**Product:** laboratory scissor jack, a hand-driven bench platform that sets and holds the height of a hot plate, stirrer, bath or flask.

**Who needs it and why**
- Teaching and research laboratories that bring apparatus up to glassware clamped above it, and lower it away again.
- One hand steadies the jack while the other drives it.

**Size and travel**
- Takes apparatus with footprints up to 180 × 180 mm, on a flat deck with no holes or raised edges.
- Base no larger than 225 × 225 mm; it stands loose on the bench.
- Deck height 80 mm or less when lowered, 360 mm or more when raised.
- Stands near the back wall of fume cupboards: nothing may reach more than 25 mm behind the base at any height.
- Mass 3.2 kg or less.

**Loads and handling**
- Raises and lowers 6 kg; holds 25 kg at rest at any height. Loads stand centred.
- No more than 1.5 N m at the hand control with 6 kg aboard.
- Full travel in 35 turns or fewer.
- Stays where it is left, with no lock to set.
- Deck rises straight up and stays within 2° of level.
- People will pick it up by the deck; it must stay together.

**Environment**
- Up to 110 °C at the deck under a hot plate.
- Spills; wiped down with water, cleanser or 70% ethanol. Not autoclaved.

**Business**
- 2,000 a year, middle price.
- Made by a sheet-metal and turned-parts shop. Money for small tools only, no large press tools. Assembly is by hand, with jigs and a bench press.

---

**What the loads become near the bottom**

I design for 300 N at rest and 70 N moving, about a fifth above the brief, plus 13 N for the jack's own weight at the deck. A scissor linkage is weakest when nearly flat, so that position sizes most of the steel.

**Two stages or three**

One stage would need arms over 338 mm long, which no 225 mm base can hold. Two stages are a real option, and they pull the screw less: twice the load over the tangent of the arm angle, where three stages pull three times. But each stage must then rise 169 mm, which takes arms of about 190 mm. The screw has to span them when flat. At 360 mm its rear end would stand about 40 mm behind the base, and still over 30 mm with the pivots as far forward as the rollers allow. The limit is 25 mm.

Three stages with 142 mm between end holes fit a 200 mm base. Height is 22 + 426 sin a. The arms run from 6.6° to 54.7°, so the deck runs from 71 to 370 mm. The screw's rear end stands out 8 mm at the very top.

**Where the hand goes**

The screw could pull the front feet along the base, but its axis would lie 11 mm above the bench and leave no room for a useful knob. At the joint between the first and second stages it lies 27.4 mm up when closed. A 40 mm knob then clears the bench by 7 mm. The next joint up would carry the hand through two thirds of the deck's rise instead of one third, and a knob of over 55 mm there would stand above the closed deck.

**One screw, two threads**

The crossbars close from 141 to 82 mm. One M8 × 1.25 thread with a thrust collar would take 47 turns. Doubling its lead brings the lead angle to 6.3°, against a friction angle of 6.6° with greased threads (coefficient 0.1), too close to trust. Opposed right- and left-hand threads draw the bars 2.5 mm together per turn. That gives 24 turns at a lead angle of 3.2°, so the screw holds itself and needs no collar.

**Steel where the screw pulls**

Just off the closed stop the spindle pulls 3 × 313 / tan 6.6° = 8.07 kN.

- **Crossbars:** half the pull acts up to 76 mm from the middle. Beside the tapped hole a 20 mm bar has a section modulus of 323 mm³, so it sees 950 MPa. An 18 mm bar has about 204 mm³ and would see 1,240 MPa even at the brief's 25 kg. Both bars are 17-4PH stainless, aged to 1,170 MPa yield.
- **Middle rod:** 4.04 kN passes between arms 5.6 mm apart, centre to centre. On a 6 mm journal (21.2 mm³) that is 1,070 MPa, so this rod is 17-4PH too.
- **Tie rods:** the other four rods carry a third of that, 355 MPa. Cold-drawn 304 at 400 MPa will do.
- **Spindle:** 8.07 kN on its 6.4 mm reliefs is 250 MPa. It is cold-drawn 303, much softer than the crossbars it runs in, and packed with anti-seize paste against galling.

**Twelve arms from one blank**

All arms are 15 × 5 mm 304 strip. At 24,000 a year a small blanking die pays, and the holes are drilled in a jig to suit each stage: 5.1, 6.1 or 8.1 mm. Inner and outer arms swing on smooth journals with nylon rings between the steel faces. M5 studs outside carry only washers and lock nuts, which set the arms' play, 0.05 mm at each face.

**Plates that keep the rollers in**

Flat plates with plain bolted rails would add parts, and the deck could lift off its rollers. Folding two edges into lipped channels gives the track, the side guides and the hold-down in one sheet. The channel is 18 mm high inside; the 17.6 mm PTFE rollers run in it with 0.4 mm of play before powder coating. The lips end 91 mm from the centreline and the rod studs at 89 mm, so the linkage sinks between the lips.

The plates are 2 mm aluminium 5052. In steel of the same thickness the pair would weigh about 1 kg more and break the mass limit. They are laser-cut and folded, with the pivot holes drilled in line afterwards. One shape serves as base and deck. Its fixed pivots stand one above the other, so the deck rises straight.

**Axles without nuts**

Nuts outside the flanges would widen the base and need threaded ends. The four 5 mm axles are sawn 304 rod, held by ears pinched up inside the arms at assembly. Long and short rollers fill the space between arm and flange: four roll, four act as spacers on the fixed axles.

**Stops**

At the bottom the outer arms lie on the long rollers. At the top, coned ends on the spindle's plain middle seat in the crossbars' countersinks, so the threads never jam on their run-outs.

The length of that plain middle sets the top height. At 46.5 mm it would let the deck rise to 402 mm, but above 391 mm the rollers pass behind the deck's centre, so a centred load, perhaps a hot bath, would tip the deck forward through its play. At 64.5 mm it stops the crossbars at 82 mm and the deck at 370 mm, with the rollers still 11 mm ahead of centre.

**Knob and bought parts**

The knob is phenolic, compression moulded round a turned brass insert that is pressed onto the spindle's knurl. A glued PBT cap closes its front. Lock nuts, washers and shims are catalogue parts; the PTFE rollers are turned.

**Order of assembly**

1. Run both crossbars onto the greased spindle, equally far from its middle; press on the knob and glue in the cap.
2. Lay this and the five rods in a jig. Add rings, inner arms, shims, outer arms, washers and nuts. A magnet tells the 17-4PH middle rod from the tie rods.
3. Pass the travelling axles through the free arm ends, pinch their ears and add their rollers.
4. Slide both plates over the rollers from the open ends.
5. Line up the spacers, push the fixed axles through and pinch them.

**Check against the brief**

- Apparatus of 180 × 180 mm: met; the deck is 200 × 200 mm, flat for 192 mm between its bends, with no holes or raised edges.
- Base: met, 200 × 201 mm over the axle ends.
- Height: met, 71 to 370 mm.
- Behind the base: met, 8 mm at worst.
- Mass: met as drawn, 2.84 kg by estimate; the springs that the knob needs may add 0.36 kg at most.
- 25 kg at any height: not yet shown. In plain bending all stays below yield for centred loads. The middle rod is tightest, with 9% to yield at 300 N, but that peak falls on its journal's sharp shoulder, in hard steel. The shoulder needs a root radius, with rings bored to clear it and a wider collar at each end of the rod to seat them, since 7 mm leaves them almost nothing to bear on; the notch must be worked out before release.
- 1.5 N m with 6 kg: **missed at the bottom.** The pull is 1.85 kN; times 1.24 mm of thread lever and 1.13 for the journals, that is 2.6 N m. It falls below 1.5 N m at about 103 mm, within the first turn. Before release, springs between the plates must take 42 N of the 72 N that 6 kg and the jack's own weight put on the closed deck, which leaves 2.6 × 30 / 72 = 1.1 N m and room for friction above 0.1. They must go on helping up to 130 mm, where the knob needs 1.1 N m without them; their rate and place have still to be worked out, and they add parts. The model has no springs yet. With the paste nearly dry, torque almost doubles, so the spindle must be greased after cleaning.
- 35 turns: met, 24.
- Stays where left: met while the friction angle exceeds 3.2°.
- Straight and level: to be tested. Play at rollers and pivots allows about 0.6° at each plate at full height.
- Picked up by the deck: met; lips and pivot axles hold both plates.
- 110 °C and cleaning: to be tested, above all the nylon rings and the cap's glue.
- Shop with small tools: the sheet-metal and turned parts suit it; the knob and cap must come from a moulder.
- Middle price: not costed; parts, moulds and assembly must be priced first.

Weak spot still open: 30 kg left on the closed jack will dent the PTFE rollers slightly, so the long ones need a harder plastic, or the arms another stop. One I accept, since the brief has loads stand centred: off-centre loads at full height work the fixed axles hard at their pinched ears.

design.py (build123d, millimetres) builds the pieces and their assembly, and ends with product, the parts list, where each made piece names the folder of its shop programs. Its other words: bodies: what moves as one, the first standing still; joins: how the copies of a body hold; joints: a tree, each at 0 in the pose drawn; holds_by: the pair that keeps a setting, or hand, or load; stops: copies that meet at the end of a range; loops: pins that close a linkage; order: each copy with the way it comes from, and how far; show: about six seconds of the product at work; set: formed after fitting; along: threaded on before the wire is fixed; carries: the load of its use; yearly: how many are made in a year; spec: the ratings, loads, sizes and flows of such a product.

FILE: design.py
"""Three-stage laboratory scissor jack: 200 x 200 plates, 71 to 370 high, 7 kg moving, 30 kg at rest."""
from math import acos, asin, atan, cos, degrees, pi, radians, sin, tan

from build123d import *


HEIGHT = 277
STAGES = 3

# Plate, used as base and as deck
PLATE = 200
SHEET = 2
FLANGE = 22
LIP = 9
BEND_R = 2  # inside; the least that the sheet bears
PIVOT_X = -71
PIVOT_Z = FLANGE / 2

# Arms: one blank, drilled for the pins of its stage
ARM_LENGTH = 142  # between the end holes
ARM_WIDTH = 15
ARM_T = 5
AXLE_HOLE, ROD_HOLE, BAR_HOLE = 5.1, 6.1, 8.1
ARM_HOLES = {"lower": (AXLE_HOLE, ROD_HOLE, BAR_HOLE),  # foot, crossing, head
             "middle": (BAR_HOLE, ROD_HOLE, ROD_HOLE),
             "upper": (ROD_HOLE, ROD_HOLE, AXLE_HOLE)}
ARM_STATIONS = (-ARM_LENGTH / 2, 0, ARM_LENGTH / 2)

# Pivot: shoulder, washer, inner arm, shim, outer arm, washer, lock nut; the rings are heat-stabilised nylon
SHOULDER_Y = 68.5
WASHER_D, WASHER_T, WASHER_HOLE = 15, 1.2, 5.3  # DIN 9021 M5
SHIM_D, SHIM_T = 14, 0.5  # thin, so that the arms bear close together on the journal
ROD_RING_HOLE, BAR_RING_HOLE = 6.2, 9  # the second clears the root radii of the crossbars' journals
NUT_FLATS, NUT_HEX, NUT_H = 8, 4.7, 6.2  # M5 with nylon insert, as stocked
NUT_COLLAR_D, NUT_EDGE = 7.5, 0.7
PLAY = 0.05  # at each face of an arm, set with the lock nut
INNER_Y = SHOULDER_Y + WASHER_T + PLAY
SHIM_Y = INNER_Y + ARM_T + PLAY
OUTER_Y = SHIM_Y + SHIM_T + PLAY
NUT_Y = OUTER_Y + ARM_T + PLAY + WASHER_T

# Rods and crossbars: the arms swing on greased journals; the M5 studs beyond them only carry the nuts
ROD_D = 7
BAR_D = 20
BAR_CHAMFER = (BAR_D - ARM_WIDTH) / 2  # down to the arms' ends; it clears the washer above when closed
BAR_SHOULDER_Y = INNER_Y - PLAY - SHIM_T
ROD_JOURNAL, BAR_JOURNAL, BAR_FILLET = 6, 8, 0.5
JOURNAL_END = OUTER_Y + ARM_T - 0.2  # just inside the outer arm, so that the nut can take up the play
COUNTERSINK = 11  # 90 degrees, on both mouths of the tapped hole: lead-in, and seat for the spindle's middle
STUD_D, STUD_PITCH = 5, 0.8  # M5
STUD_END = 89
CHAMFER = 0.5

# Axles and rollers
AXLE_D = 5
PIVOT_AXLE = PLATE + 1  # its chamfers stand outside the flanges
TRAVELLING_AXLE = 194
EAR_SPAN, EAR_T, EAR_LENGTH = 7, 1.2, 3
EAR_CORE = 3.4  # what the pinching dies leave between them
ROLLER_D = 17.6  # 0.24 of play in the coated channel
ROLLER_R = 2.5  # clears the channel's bends
SHORT_ROLLER, LONG_ROLLER = 17, 22.6
FLANGE_PLAY = 0.5  # for the powder coat and the scatter of the folds
ROLLER_END = PLATE / 2 - SHEET - FLANGE_PLAY

# Spindle, measured from its middle; a clockwise turn draws the crossbars two pitches together
SPINDLE_D, PITCH = 8, 1.25  # M8; right-hand at the rear and left-hand at the knob
MIDDLE_D, MIDDLE_LENGTH = 8.5, 64.5  # plain; its coned ends stop the crossbars in place of the threads' run-outs
RELIEF_D, RELIEF_WIDTH = 6.4, 2  # for the threading tool
CONE = (MIDDLE_D - RELIEF_D) / 2
THREAD_CHAMFER = 0.7
SPINDLE_REAR = 78
SPINDLE_FRONT = 117
SPIGOT_D, SPIGOT_LENGTH = 6.03, 12  # knurled and pressed into the knob's insert

# Knob, measured from the back of its hub
KNOB_D, KNOB_H = 40, 24.5
HUB_D, HUB_H, HUB_R = 18, 13, 1.5
NOSE_D, NOSE_H = 13, 4
KNOB_EDGE = 1.5
FLUTES, FLUTE_R, FLUTE_DEPTH = 16, 7, 0.9
POCKET_D, POCKET_DEPTH = 28, 7.5  # cored out under the cap
CORE_PIN_D = 9  # holds the insert down in the mould, and lets the press's ram bear on the brass
DRAFT = 1
INSERT_D, INSERT_LENGTH = 10, 14
INSERT_BORE, INSERT_MOUTH = 6, 7.6  # the countersunk mouth seats on the thread's chamfer
GROOVE_D, GROOVE_WIDTH = 8.5, 2
CAP_D, CAP_T, CAP_SUNK = 32, 1.5, 1
CAP_R, CAP_PLAY = 0.5, 0.1
SKIRT_WALL, SKIRT_H, SEAT_DEPTH = 1.2, 2.5, 4


RISE = (HEIGHT - 2 * PIVOT_Z) / STAGES
SLOPE = degrees(asin(RISE / ARM_LENGTH))
SPAN = ARM_LENGTH * cos(radians(SLOPE))
REAR_X, MID_X, FRONT_X = PIVOT_X, PIVOT_X + SPAN / 2, PIVOT_X + SPAN
CLOSED_SLOPE = degrees(asin((ROLLER_D + ARM_WIDTH) / ARM_LENGTH)) / 2  # the outer arms lie on the long rollers
OPEN_SLOPE = degrees(acos((MIDDLE_LENGTH + BAR_D - COUNTERSINK + MIDDLE_D) / ARM_LENGTH))  # the cones seat in the countersinks
THREAD_START = MIDDLE_LENGTH / 2 + CONE + RELIEF_WIDTH
KNOB_SEAT = SPINDLE_FRONT - THREAD_CHAMFER + (SPINDLE_D - INSERT_MOUTH) / 2

ON_FLOOR = (Align.CENTER, Align.CENTER, Align.MIN)


def make_plate():
    with BuildPart() as plate:
        with BuildSketch(Plane.YZ):
            with Locations((0, PIVOT_Z)):
                RectangleRounded(PLATE, FLANGE, BEND_R + SHEET)
                RectangleRounded(PLATE - 2 * SHEET, FLANGE - 2 * SHEET, BEND_R, mode=Mode.SUBTRACT)
            with Locations((0, FLANGE)):
                Rectangle(PLATE - 2 * LIP, FLANGE, mode=Mode.SUBTRACT)
        extrude(amount=PLATE / 2, both=True)
        with Locations(Plane.XZ * Pos(PIVOT_X, PIVOT_Z)):
            Hole(AXLE_HOLE / 2)
    return plate.part


def arm(stage):
    with BuildPart() as part:
        with BuildSketch():
            SlotCenterToCenter(ARM_LENGTH, ARM_WIDTH)
            for x, hole in zip(ARM_STATIONS, ARM_HOLES[stage]):
                with Locations((x, 0)):
                    Circle(hole / 2, mode=Mode.SUBTRACT)
        extrude(amount=ARM_T)
    return part.part


def make_lower_arm():
    return arm("lower")


def make_middle_arm():
    return arm("middle")


def make_upper_arm():
    return arm("upper")


def studded_bar(diameter, shoulder, journal):
    """A bar along z with a shoulder, a journal and an M5 stud at each end."""
    with BuildPart() as bar:
        Cylinder(diameter / 2, 2 * shoulder)
        Cylinder(journal / 2, 2 * JOURNAL_END)
        Cylinder(STUD_D / 2, 2 * STUD_END)
        ends = bar.edges().filter_by(GeomType.CIRCLE).sort_by(Axis.Z)
        chamfer([ends[0], ends[-1]], CHAMFER)
    return bar.part


def make_tie_rod():
    return studded_bar(ROD_D, SHOULDER_Y, ROD_JOURNAL)


def make_middle_rod():
    """The same rod in hard steel: the middle crossing carries three times the force of the others."""
    return make_tie_rod()


def make_rear_crossbar():
    """Tapped M8 right-hand across its middle."""
    with BuildPart() as bar:
        add(studded_bar(BAR_D, BAR_SHOULDER_Y, BAR_JOURNAL))
        journals = bar.edges().filter_by(GeomType.CIRCLE).group_by(SortBy.RADIUS)[-2]
        fillet(journals.sort_by(Axis.Z)[1:3], BAR_FILLET)
        chamfer(bar.edges().filter_by(GeomType.CIRCLE).group_by(SortBy.RADIUS)[-1], BAR_CHAMFER)
        with PolarLocations(BAR_D / 2, 2), Locations(Plane.YZ):
            CounterSinkHole(SPINDLE_D / 2, COUNTERSINK / 2, counter_sink_angle=90)
    return bar.part


def make_front_crossbar():
    """The same bar, tapped M8 left-hand."""
    return make_rear_crossbar()


def make_spindle():
    with BuildPart() as spindle:
        with Locations((0, 0, -SPINDLE_REAR)):
            Cylinder(SPINDLE_D / 2, SPINDLE_REAR + SPINDLE_FRONT, align=ON_FLOOR)
        Cylinder(SPINDLE_D, 2 * THREAD_START, mode=Mode.SUBTRACT)
        chamfer(spindle.edges().filter_by(GeomType.CIRCLE), THREAD_CHAMFER)
        Cylinder(RELIEF_D / 2, 2 * THREAD_START)
        with BuildSketch(Plane.XZ):
            Polygon((0, -MIDDLE_LENGTH / 2 - MIDDLE_D / 2), (MIDDLE_D / 2, -MIDDLE_LENGTH / 2),
                    (MIDDLE_D / 2, MIDDLE_LENGTH / 2), (0, MIDDLE_LENGTH / 2 + MIDDLE_D / 2), align=None)
        revolve(axis=Axis.Z)
        with Locations((0, 0, SPINDLE_FRONT)):
            Cylinder(SPIGOT_D / 2, SPIGOT_LENGTH, align=ON_FLOOR)
        chamfer(spindle.edges().sort_by(Axis.Z)[-1], CHAMFER)
    return spindle.part


def axle_blank(length):
    with BuildPart() as blank:
        Cylinder(AXLE_D / 2, length)
        chamfer(blank.edges().filter_by(GeomType.CIRCLE), CHAMFER)
    return blank.part


def pinched_axle(length, arm_y):
    """An axle with two ears pinched up against the inside of each arm."""
    with BuildPart() as axle:
        add(axle_blank(length))
        with Locations((0, 0, EAR_LENGTH / 2 - arm_y), (0, 0, arm_y - EAR_LENGTH / 2)):
            with GridLocations(0, EAR_CORE + AXLE_D, 1, 2):
                Box(AXLE_D, AXLE_D, EAR_LENGTH, mode=Mode.SUBTRACT)
            Box(EAR_T, EAR_SPAN, EAR_LENGTH)
    return axle.part


def make_base_pivot_axle():
    return pinched_axle(PIVOT_AXLE, INNER_Y)


def make_deck_pivot_axle():
    return pinched_axle(PIVOT_AXLE, OUTER_Y)


def make_base_roller_axle():
    return pinched_axle(TRAVELLING_AXLE, OUTER_Y)


def make_deck_roller_axle():
    return pinched_axle(TRAVELLING_AXLE, INNER_Y)


def roller(length):
    with BuildPart() as part:
        Cylinder(ROLLER_D / 2, length, align=ON_FLOOR)
        fillet(part.edges().sort_by(Axis.Z)[-1], ROLLER_R)
        Hole(AXLE_HOLE / 2)
    return part.part


def make_short_roller():
    return roller(SHORT_ROLLER)


def make_long_roller():
    return roller(LONG_ROLLER)


def make_knob_insert():
    with BuildPart() as insert:
        with BuildSketch(Plane.XZ):
            with Locations((INSERT_BORE / 2, 0)):
                Rectangle((INSERT_D - INSERT_BORE) / 2, INSERT_LENGTH, align=Align.MIN)
            with Locations((GROOVE_D / 2, INSERT_LENGTH / 2)):
                Rectangle(INSERT_D, GROOVE_WIDTH, align=(Align.MIN, Align.CENTER), mode=Mode.SUBTRACT)
        revolve(axis=Axis.Z)
        chamfer(insert.edges().group_by(Axis.Z)[0].sort_by(SortBy.RADIUS)[0], (INSERT_MOUTH - INSERT_BORE) / 2)
    return insert.part


def make_knob():
    hub, rim, lean = HUB_D / 2, KNOB_D / 2, tan(radians(DRAFT))
    with BuildPart() as knob:
        with BuildSketch(Plane.XZ) as section:
            Polygon((0, 0), (NOSE_D / 2, 0), (hub - lean * (HUB_H - NOSE_H), NOSE_H), (hub, HUB_H), (rim, HUB_H),
                    (rim - lean * (KNOB_H - HUB_H), KNOB_H), (0, KNOB_H), align=None)
            corners = section.vertices().sort_by(Axis.X)
            fillet(corners[3:5], HUB_R)
            chamfer(section.vertices().sort_by(Axis.X)[-2], KNOB_EDGE)
        revolve(axis=Axis.Z)
        with Locations((0, 0, HUB_H)), PolarLocations(rim + FLUTE_R - FLUTE_DEPTH, FLUTES):
            Cone(FLUTE_R, FLUTE_R + lean * KNOB_H, KNOB_H, align=ON_FLOOR, mode=Mode.SUBTRACT)
        with Locations((0, 0, KNOB_H)):
            CounterBoreHole(POCKET_D / 2, CAP_D / 2 + CAP_PLAY, CAP_SUNK, SEAT_DEPTH)
            Hole(CORE_PIN_D / 2, KNOB_H - INSERT_LENGTH)
        with BuildSketch(Plane.XY.offset(KNOB_H - POCKET_DEPTH)):
            Circle(POCKET_D / 2 - SKIRT_WALL)
        extrude(amount=POCKET_DEPTH, taper=-DRAFT, mode=Mode.SUBTRACT)
        Cylinder(GROOVE_D / 2, INSERT_LENGTH, align=ON_FLOOR, mode=Mode.SUBTRACT)
        add(make_knob_insert(), mode=Mode.SUBTRACT)
    return knob.part


def make_knob_cap():
    with BuildPart() as cap:
        Cylinder(CAP_D / 2, CAP_T, align=ON_FLOOR)
        fillet(cap.edges().sort_by(Axis.Z)[-1], CAP_R)
        with BuildSketch():
            Circle(POCKET_D / 2 - CAP_PLAY)
            Circle(POCKET_D / 2 - CAP_PLAY - SKIRT_WALL, mode=Mode.SUBTRACT)
        extrude(amount=-SKIRT_H)
        fillet(cap.edges().filter_by(GeomType.CIRCLE).group_by(Axis.Z)[1].sort_by(SortBy.RADIUS)[0], CAP_R)
    return cap.part


def flat_ring(diameter, thickness, hole):
    with BuildPart() as ring:
        Cylinder(diameter / 2, thickness, align=ON_FLOOR)
        Hole(hole / 2)
    return ring.part


def make_washer():
    return flat_ring(WASHER_D, WASHER_T, WASHER_HOLE)


def make_rod_washer():
    return flat_ring(WASHER_D, WASHER_T, ROD_RING_HOLE)


def make_shim():
    return flat_ring(SHIM_D, SHIM_T, ROD_RING_HOLE)


def make_bar_shim():
    return flat_ring(SHIM_D, SHIM_T, BAR_RING_HOLE)


def make_lock_nut():
    with BuildPart() as nut:
        Cylinder(NUT_FLATS / 2 + NUT_EDGE, NUT_HEX, align=ON_FLOOR)
        chamfer(nut.edges().filter_by(GeomType.CIRCLE), NUT_EDGE)
        with BuildSketch():
            RegularPolygon(NUT_FLATS / 2, 6, major_radius=False)
        extrude(amount=NUT_HEX, mode=Mode.INTERSECT)
        Cylinder(NUT_COLLAR_D / 2, NUT_H, align=ON_FLOOR)
        fillet(nut.edges().sort_by(Axis.Z)[-1], NUT_EDGE)
        Hole(STUD_D / 2)
    return nut.part


def level(stage):
    """Height of the pivots above so many stages."""
    return PIVOT_Z + stage * RISE


def across(x, z):
    """On a pivot, with the piece's z across the jack."""
    return Location((x, 0, z), (90, 0, 0))


def both_sides(points, y, slope=0):
    """A place on the near side and one on the far side of each pivot, facing outward from y."""
    return [Pos(x, side * y, z) * Rot(Y=-slope) * Rot(X=-90 * side) for x, z in points for side in (-1, 1)]


def crossed(point):
    """Places for the two inner and the two outer arms of a stage, heads up."""
    return both_sides([point], INNER_Y, SLOPE) + both_sides([point], OUTER_Y, 180 - SLOPE)


def on_spindle(z):
    return Location((MID_X + z, 0, level(1)), (0, 90, 0))


CROSSINGS = [(MID_X, level(stage + 0.5)) for stage in range(STAGES)]
JUNCTIONS = [(REAR_X, level(2)), (FRONT_X, level(2))]
TIE_RODS = [CROSSINGS[0], CROSSINGS[2], *JUNCTIONS]
RODS = TIE_RODS + [CROSSINGS[1]]
BARS = REAR_BAR, FRONT_BAR = [(REAR_X, level(1)), (FRONT_X, level(1))]
PIVOTS = RODS + BARS
BASE_PIVOT, BASE_ROLLER = (REAR_X, level(0)), (FRONT_X, level(0))
DECK_PIVOT, DECK_ROLLER = (REAR_X, level(STAGES)), (FRONT_X, level(STAGES))

if __name__ == "__main__":
    plate, tie_rod = make_plate(), make_tie_rod()
    lower_arm, middle_arm, upper_arm = make_lower_arm(), make_middle_arm(), make_upper_arm()
    short_roller, long_roller = make_short_roller(), make_long_roller()
    washer, rod_washer, lock_nut = make_washer(), make_rod_washer(), make_lock_nut()
    shim, bar_shim = make_shim(), make_bar_shim()
    assembly = Compound(children=[
        Location() * plate,  # Plate-1
        Location((0, 0, HEIGHT), (180, 0, 0)) * plate,  # Plate-2
        *[place * lower_arm for place in crossed(CROSSINGS[0])],  # Lower arm
        *[place * middle_arm for place in crossed(CROSSINGS[1])],  # Middle arm
        *[place * upper_arm for place in crossed(CROSSINGS[2])],  # Upper arm
        *[across(*point) * tie_rod for point in TIE_RODS],  # Tie rod
        across(*CROSSINGS[1]) * make_middle_rod(),  # Middle rod-1
        across(*REAR_BAR) * make_rear_crossbar(),  # Rear crossbar-1
        across(*FRONT_BAR) * make_front_crossbar(),  # Front crossbar-1
        on_spindle(0) * make_spindle(),  # Spindle-1
        on_spindle(KNOB_SEAT) * make_knob_insert(),  # Knob insert-1
        on_spindle(KNOB_SEAT) * make_knob(),  # Knob-1
        on_spindle(KNOB_SEAT + KNOB_H - CAP_SUNK) * make_knob_cap(),  # Knob cap-1
        across(*BASE_PIVOT) * make_base_pivot_axle(),  # Base pivot axle-1
        across(*DECK_PIVOT) * make_deck_pivot_axle(),  # Deck pivot axle-1
        across(*BASE_ROLLER) * make_base_roller_axle(),  # Base roller axle-1
        across(*DECK_ROLLER) * make_deck_roller_axle(),  # Deck roller axle-1
        *[place * short_roller for place in both_sides([BASE_ROLLER, DECK_PIVOT], ROLLER_END - SHORT_ROLLER)],  # Short roller
        *[place * long_roller for place in both_sides([DECK_ROLLER, BASE_PIVOT], ROLLER_END - LONG_ROLLER)],  # Long roller
        *[place * rod_washer for place in both_sides(RODS, SHOULDER_Y)],  # Rod washer
        *[place * shim for place in both_sides(RODS, SHIM_Y)],  # Shim
        *[place * bar_shim for place in both_sides(BARS, BAR_SHOULDER_Y) + both_sides(BARS, SHIM_Y)],  # Bar shim
        *[place * washer for place in both_sides(PIVOTS, NUT_Y - WASHER_T)],  # Washer
        *[place * lock_nut for place in both_sides(PIVOTS, NUT_Y)],  # Lock nut
    ])


def pairs(name, *numbers):
    """The near and the far copy of each numbered pair."""
    return [f"{name}-{2 * n - k}" for n in numbers for k in (1, 0)]


def fittings(n):
    """Washers, shims and nuts of pivot n."""
    bar = n - len(RODS)
    rings = pairs("Bar shim", bar, bar + len(BARS)) if bar > 0 else pairs("Rod washer", n) + pairs("Shim", n)
    return rings + pairs("Washer", n) + pairs("Lock nut", n)


def pin(point):
    return {"at": [point[0], 0, point[1]], "axis": [0, 1, 0]}


def hinge(name, on, moves, point):
    return {"name": name, "type": "hinge", "on": on, "moves": moves, **pin(point)}


def from_both_sides(copies, travel=25):
    return [{"put": copies[0::2], "from": [0, -1, 0], "travel": travel},
            {"put": copies[1::2], "from": [0, 1, 0], "travel": travel}]


def thread(male, start, end):
    return {"male": male, "d": SPINDLE_D, "pitch": PITCH, "from": start, "to": end}


def knob_at(slope):
    """Clockwise degrees of the knob that bring the arms to this slope."""
    return (SPAN - ARM_LENGTH * cos(radians(slope))) / (2 * PITCH) * 360


def knob_torque(slope, newtons, way):
    """N mm that raise (way 1) or lower (way -1) the deck against both threads and the journals."""
    pitch_d, a = SPINDLE_D - 0.65 * PITCH, radians(slope)
    lever = pitch_d * tan(atan(FRICTION / cos(radians(30))) + way * atan(PITCH / (pi * pitch_d)))
    drag = FRICTION * JOURNAL_LEVER / (ARM_LENGTH * sin(a))
    return lever * STAGES * newtons / tan(a) * (1 + way * drag)


def knob_act(act, slopes, load=0):
    """Turning the knob through these slopes; a load, in newtons, is the user's apparatus and no piece of the jack."""
    curve = [[knob_at(a), round(knob_torque(a, OWN_WEIGHT + load, 1 if slopes[-1] > slopes[0] else -1))] for a in slopes]
    mate = {"mate": f"hot plate with bath, {load} N, standing on Plate-2"} if load else {}
    return {"act": act, **mate, "joint": "knob", "from": curve[0][0], "to": curve[-1][0], "curve": curve, "source": "worked",
            "grip": "Knob-1", "at": [MID_X + KNOB_SEAT + (HUB_H + KNOB_H) / 2, 0, level(1) + KNOB_D / 2], "hold": "Plate-1",
            "by": [["Spindle-1", "Rear crossbar-1"], ["Spindle-1", "Front crossbar-1"], "grease"]}


STROKE = [CLOSED_SLOPE, 10, 15, 22, 30, 45, OPEN_SLOPE]
ALL, ALL_RODS = range(1, len(PIVOTS) + 1), range(1, len(RODS) + 1)
ARMS = ("Lower arm", "Middle arm", "Upper arm")
SPINDLE_AXIS = {"at": [MID_X, 0, level(1)], "axis": [-1, 0, 0]}
CLOSED, OPEN = knob_at(CLOSED_SLOPE), knob_at(OPEN_SLOPE)
RATED, STATIC, OWN_WEIGHT = 70, 300, 13  # newtons at the deck: while it is turned, at rest, and empty
FRICTION = 0.1  # threads and journals are packed with a water-resistant MoS2 anti-seize paste
JOURNAL_LEVER = 7 / 3 * ROD_JOURNAL + BAR_JOURNAL  # all journals, each by its share of the spindle's pull and by its swing
TAPPED = thread(False, [-BAR_D / 2, 0, 0], [BAR_D / 2, 0, 0])
STAINLESS = {"material": "stainless steel 304", "finish": "stainless steel"}  # rods and axles cold-drawn, yield 400 MPa or more
FREE_STAINLESS = {"material": "stainless steel 303", "finish": "stainless steel"}  # cold-drawn; far softer than its nuts, against galling
HARD_STAINLESS = {"material": "stainless steel 17-4PH", "finish": "stainless steel"}  # aged to H900, yield 1170 MPa
PTFE = {"material": "PTFE", "finish": "white plastic"}
NYLON = {"material": "PA6", "finish": "white plastic"}

product = {
    "name": "Laboratory scissor jack",
    "yearly": 2000,
    "pieces": {
        "Plate": {"folder": "plate", "material": "aluminium 5052-H32", "finish": "#0a7a35 paint"},
        "Lower arm": {"folder": "lower_arm", **STAINLESS},
        "Middle arm": {"folder": "middle_arm", **STAINLESS},
        "Upper arm": {"folder": "upper_arm", **STAINLESS},
        "Tie rod": {"folder": "tie_rod", **STAINLESS},
        "Middle rod": {"folder": "middle_rod", **HARD_STAINLESS},
        "Rear crossbar": {"folder": "rear_crossbar", **HARD_STAINLESS, "threads": [TAPPED]},
        "Front crossbar": {"folder": "front_crossbar", **HARD_STAINLESS, "threads": [{**TAPPED, "left": True}]},
        "Spindle": {"folder": "spindle", **FREE_STAINLESS, "threads": [
            thread(True, [0, 0, -SPINDLE_REAR], [0, 0, -THREAD_START]),
            {**thread(True, [0, 0, THREAD_START], [0, 0, SPINDLE_FRONT]), "left": True}]},
        "Knob insert": {"folder": "knob_insert", "material": "brass C360", "finish": "brass"},
        "Knob": {"folder": "knob", "material": "bakelite", "finish": "black plastic"},
        "Knob cap": {"folder": "knob_cap", "material": "PBT-GF30", "finish": "white plastic"},
        "Base pivot axle": {"folder": "base_pivot_axle", **STAINLESS, "set": True},
        "Deck pivot axle": {"folder": "deck_pivot_axle", **STAINLESS, "set": True},
        "Base roller axle": {"folder": "base_roller_axle", **STAINLESS, "set": True},
        "Deck roller axle": {"folder": "deck_roller_axle", **STAINLESS, "set": True},
        "Short roller": {"folder": "short_roller", **PTFE},
        "Long roller": {"folder": "long_roller", **PTFE},
        "Washer": {"bought": "plastic washer M5, 5.3 x 15 x 1.2, wide, nylon", **NYLON, "grams": 0.21},
        "Rod washer": {"bought": "plastic washer M6, 6.2 x 15 x 1.2, nylon", **NYLON, "grams": 0.2},
        "Shim": {"bought": "plastic washer M6, 6.2 x 14 x 0.5, thin, nylon", **NYLON, "grams": 0.07},
        "Bar shim": {"bought": "plastic washer M8, 9 x 14 x 0.5, thin, nylon", **NYLON, "grams": 0.05},
        "Lock nut": {"bought": "ISO7040 M5", "finish": "stainless steel"},
    },
    # Rods, axles, washers and rollers each turn freely; they are grouped with a neighbour
    "bodies": {
        "base": ["Plate-1"],
        "inner 1": pairs("Lower arm", 1) + ["Base pivot axle-1", "Tie rod-1"] + pairs("Long roller", 2) + fittings(1),
        "inner 2": pairs("Middle arm", 1) + ["Tie rod-4", "Middle rod-1"] + fittings(4) + fittings(5),
        "inner 3": pairs("Upper arm", 1) + ["Deck roller axle-1", "Tie rod-2", "Tie rod-3"] + fittings(2) + fittings(3),
        "outer 1": pairs("Lower arm", 2) + ["Base roller axle-1"],
        "outer 2": pairs("Middle arm", 2),
        "outer 3": pairs("Upper arm", 2) + ["Deck pivot axle-1"] + pairs("Short roller", 2),
        "deck": ["Plate-2"],
        "base rollers": pairs("Short roller", 1),
        "deck rollers": pairs("Long roller", 1),
        "rear bar": ["Rear crossbar-1"] + fittings(6),
        "front bar": ["Front crossbar-1"] + fittings(7),
        "spindle": ["Spindle-1", "Knob insert-1", "Knob-1", "Knob cap-1"],
    },
    "joins": [
        ["Knob-1", "Knob insert-1", "overmould"],
        ["Spindle-1", "Knob insert-1", "press"],  # the knurl carries the torque
        ["Knob cap-1", "Knob-1", "glue"],  # epoxy that bears 150 C
        # The ears only locate each axle between its arms; it can still turn in them
        *[[f"{axle} axle-1", copy, "stake"]
          for axle, stage, n in (("Base pivot", "Lower", 1), ("Base roller", "Lower", 2), ("Deck roller", "Upper", 1), ("Deck pivot", "Upper", 2))
          for copy in pairs(f"{stage} arm", n)],
    ],
    "joints": [
        hinge("base pivot", "base", "inner 1", BASE_PIVOT),
        hinge("lower crossing", "inner 1", "outer 1", CROSSINGS[0]),
        hinge("rear drive pivot", "outer 1", "inner 2", REAR_BAR),
        hinge("front drive pivot", "inner 1", "outer 2", FRONT_BAR),
        hinge("rear junction", "outer 2", "inner 3", JUNCTIONS[0]),
        hinge("front junction", "inner 2", "outer 3", JUNCTIONS[1]),
        hinge("deck pivot", "outer 3", "deck", DECK_PIVOT),
        hinge("base rollers", "outer 1", "base rollers", BASE_ROLLER),
        hinge("deck rollers", "inner 3", "deck rollers", DECK_ROLLER),
        hinge("bar swivel", "outer 1", "rear bar", REAR_BAR),
        {"name": "knob", "type": "screw", "on": "rear bar", "moves": "spindle", **SPINDLE_AXIS, "pitch": PITCH,
         "range": [CLOSED, OPEN], "holds_by": ["Spindle-1", "Rear crossbar-1"]},  # both threads lock themselves
        {"name": "left-hand thread", "type": "screw", "on": "spindle", "moves": "front bar", **SPINDLE_AXIS, "pitch": -PITCH,
         "range": [-OPEN, -CLOSED]},
    ],
    "loops": [
        {"between": ["base", "base rollers"], "type": "slot", "along": [1, 0, 0], **pin(BASE_ROLLER)},
        {"between": ["inner 2", "outer 2"], **pin(CROSSINGS[1])},
        {"between": ["inner 3", "outer 3"], **pin(CROSSINGS[2])},
        {"between": ["deck", "deck rollers"], "type": "slot", "along": [1, 0, 0], **pin(DECK_ROLLER)},
        *[{"between": ["inner 1", "front bar"], "at": [FRONT_X, y, level(1)], "axis": [0, 1, 0]} for y in (-INNER_Y, INNER_Y)],
    ],
    # Closed, all four long rollers bear; open, whichever crossbar comes first seats on its cone
    "stops": [{"joint": "knob", "at": CLOSED, "between": ["Lower arm-3", "Long roller-3"]},
              {"joint": "knob", "at": OPEN, "between": ["Spindle-1", "Rear crossbar-1"]}],
    # Crossbars and nuts are screwed on, the rods lie in a jig, and the knob comes moulded on its insert
    "order": [
        {"put": ["Spindle-1"]},
        {"put": ["Rear crossbar-1"], "from": [-1, 0, 0], "travel": 35},
        {"put": ["Front crossbar-1"], "from": [1, 0, 0], "travel": 85},
        {"group": "knob", "steps": [{"put": ["Knob insert-1"]}, {"put": ["Knob-1"], "from": [1, 0, 0], "travel": 20}]},
        {"put": ["@knob"], "from": [1, 0, 0], "travel": 20},
        {"put": ["Knob cap-1"], "from": [1, 0, 0], "travel": 10},
        {"put": [f"Tie rod-{n + 1}" for n in range(len(TIE_RODS))] + ["Middle rod-1"], "from": [0, -1, 0], "travel": 180},
        *from_both_sides(pairs("Rod washer", *ALL_RODS) + pairs("Bar shim", 1, 2)),
        *from_both_sides([copy for name in ARMS for copy in pairs(name, 1)]),
        *from_both_sides(pairs("Shim", *ALL_RODS) + pairs("Bar shim", 3, 4)),
        *from_both_sides([copy for name in ARMS for copy in pairs(name, 2)]),
        *from_both_sides(pairs("Washer", *ALL)),
        *from_both_sides(pairs("Lock nut", *ALL)),
        {"put": ["Base roller axle-1", "Deck roller axle-1"], "from": [0, -1, 0], "travel": 200},
        *from_both_sides(pairs("Short roller", 1) + pairs("Long roller", 1)),
        {"put": ["Plate-1", "Plate-2"], "from": [1, 0, 0], "travel": 200},
        {"put": pairs("Short roller", 2) + pairs("Long roller", 2), "from": [-1, 0, 0], "travel": 45},
        {"put": ["Base pivot axle-1", "Deck pivot axle-1"], "from": [0, -1, 0], "travel": 205},
    ],
    "show": [
        {"move": {"knob": OPEN}, "seconds": 2},
        {"move": {"knob": CLOSED}, "seconds": 3},
        {"move": {"knob": 0}, "seconds": 1.5},
    ],
    # At any height, centred. Worst just off the closed stop, where the spindle pulls 8.1 kN: crossbars 950 MPa and their
    # journals 550, middle rod 1070 with no help from the arms (yield 1170); tie rods 360, spindle 250 (yield 400)
    "carries": [{"on": ["Plate-2"], "newtons": STATIC}],
    "spec": {
        "size": [None, PIVOT_AXLE, HEIGHT],
        "grams": 2840,
        "mates": [],  # ware only stands on the deck
        # The 7 kg on the deck, as a moment in N mm at the lowest arms
        "work": [{"drive": "knob", "by": "hand", "out": "base pivot", "travel": OPEN_SLOPE - CLOSED_SLOPE, "newtons": RATED * STAGES * SPAN}],
        "wetted": [],
        "meets": ["water", "ethanol"],
        "range_c": [5, 130],  # at the deck, under a hot plate or bath; it is not for ovens or autoclaves
        "loads": [{"on": "Plate-2", "newtons": STATIC, "way": [0, 0, -1], "at": [0, 0, HEIGHT]}],
        "acts": [
            {"act": "lift", "mate": "bench", "grip": "Plate-1", "at": [PLATE / 2 - 8, -PLATE / 2, PIVOT_Z], "curve": [[0, 0], [1, 28], [100, 28]], "source": "worked"},
            knob_act("raise the empty deck", STROKE),
            knob_act("raise 7 kg from closed", STROKE, RATED),
            knob_act("trim upward under 7 kg", [SLOPE, SLOPE + 2, SLOPE + 4], RATED),
            knob_act("lower the empty deck", STROKE[::-1]),
        ],
    },
}
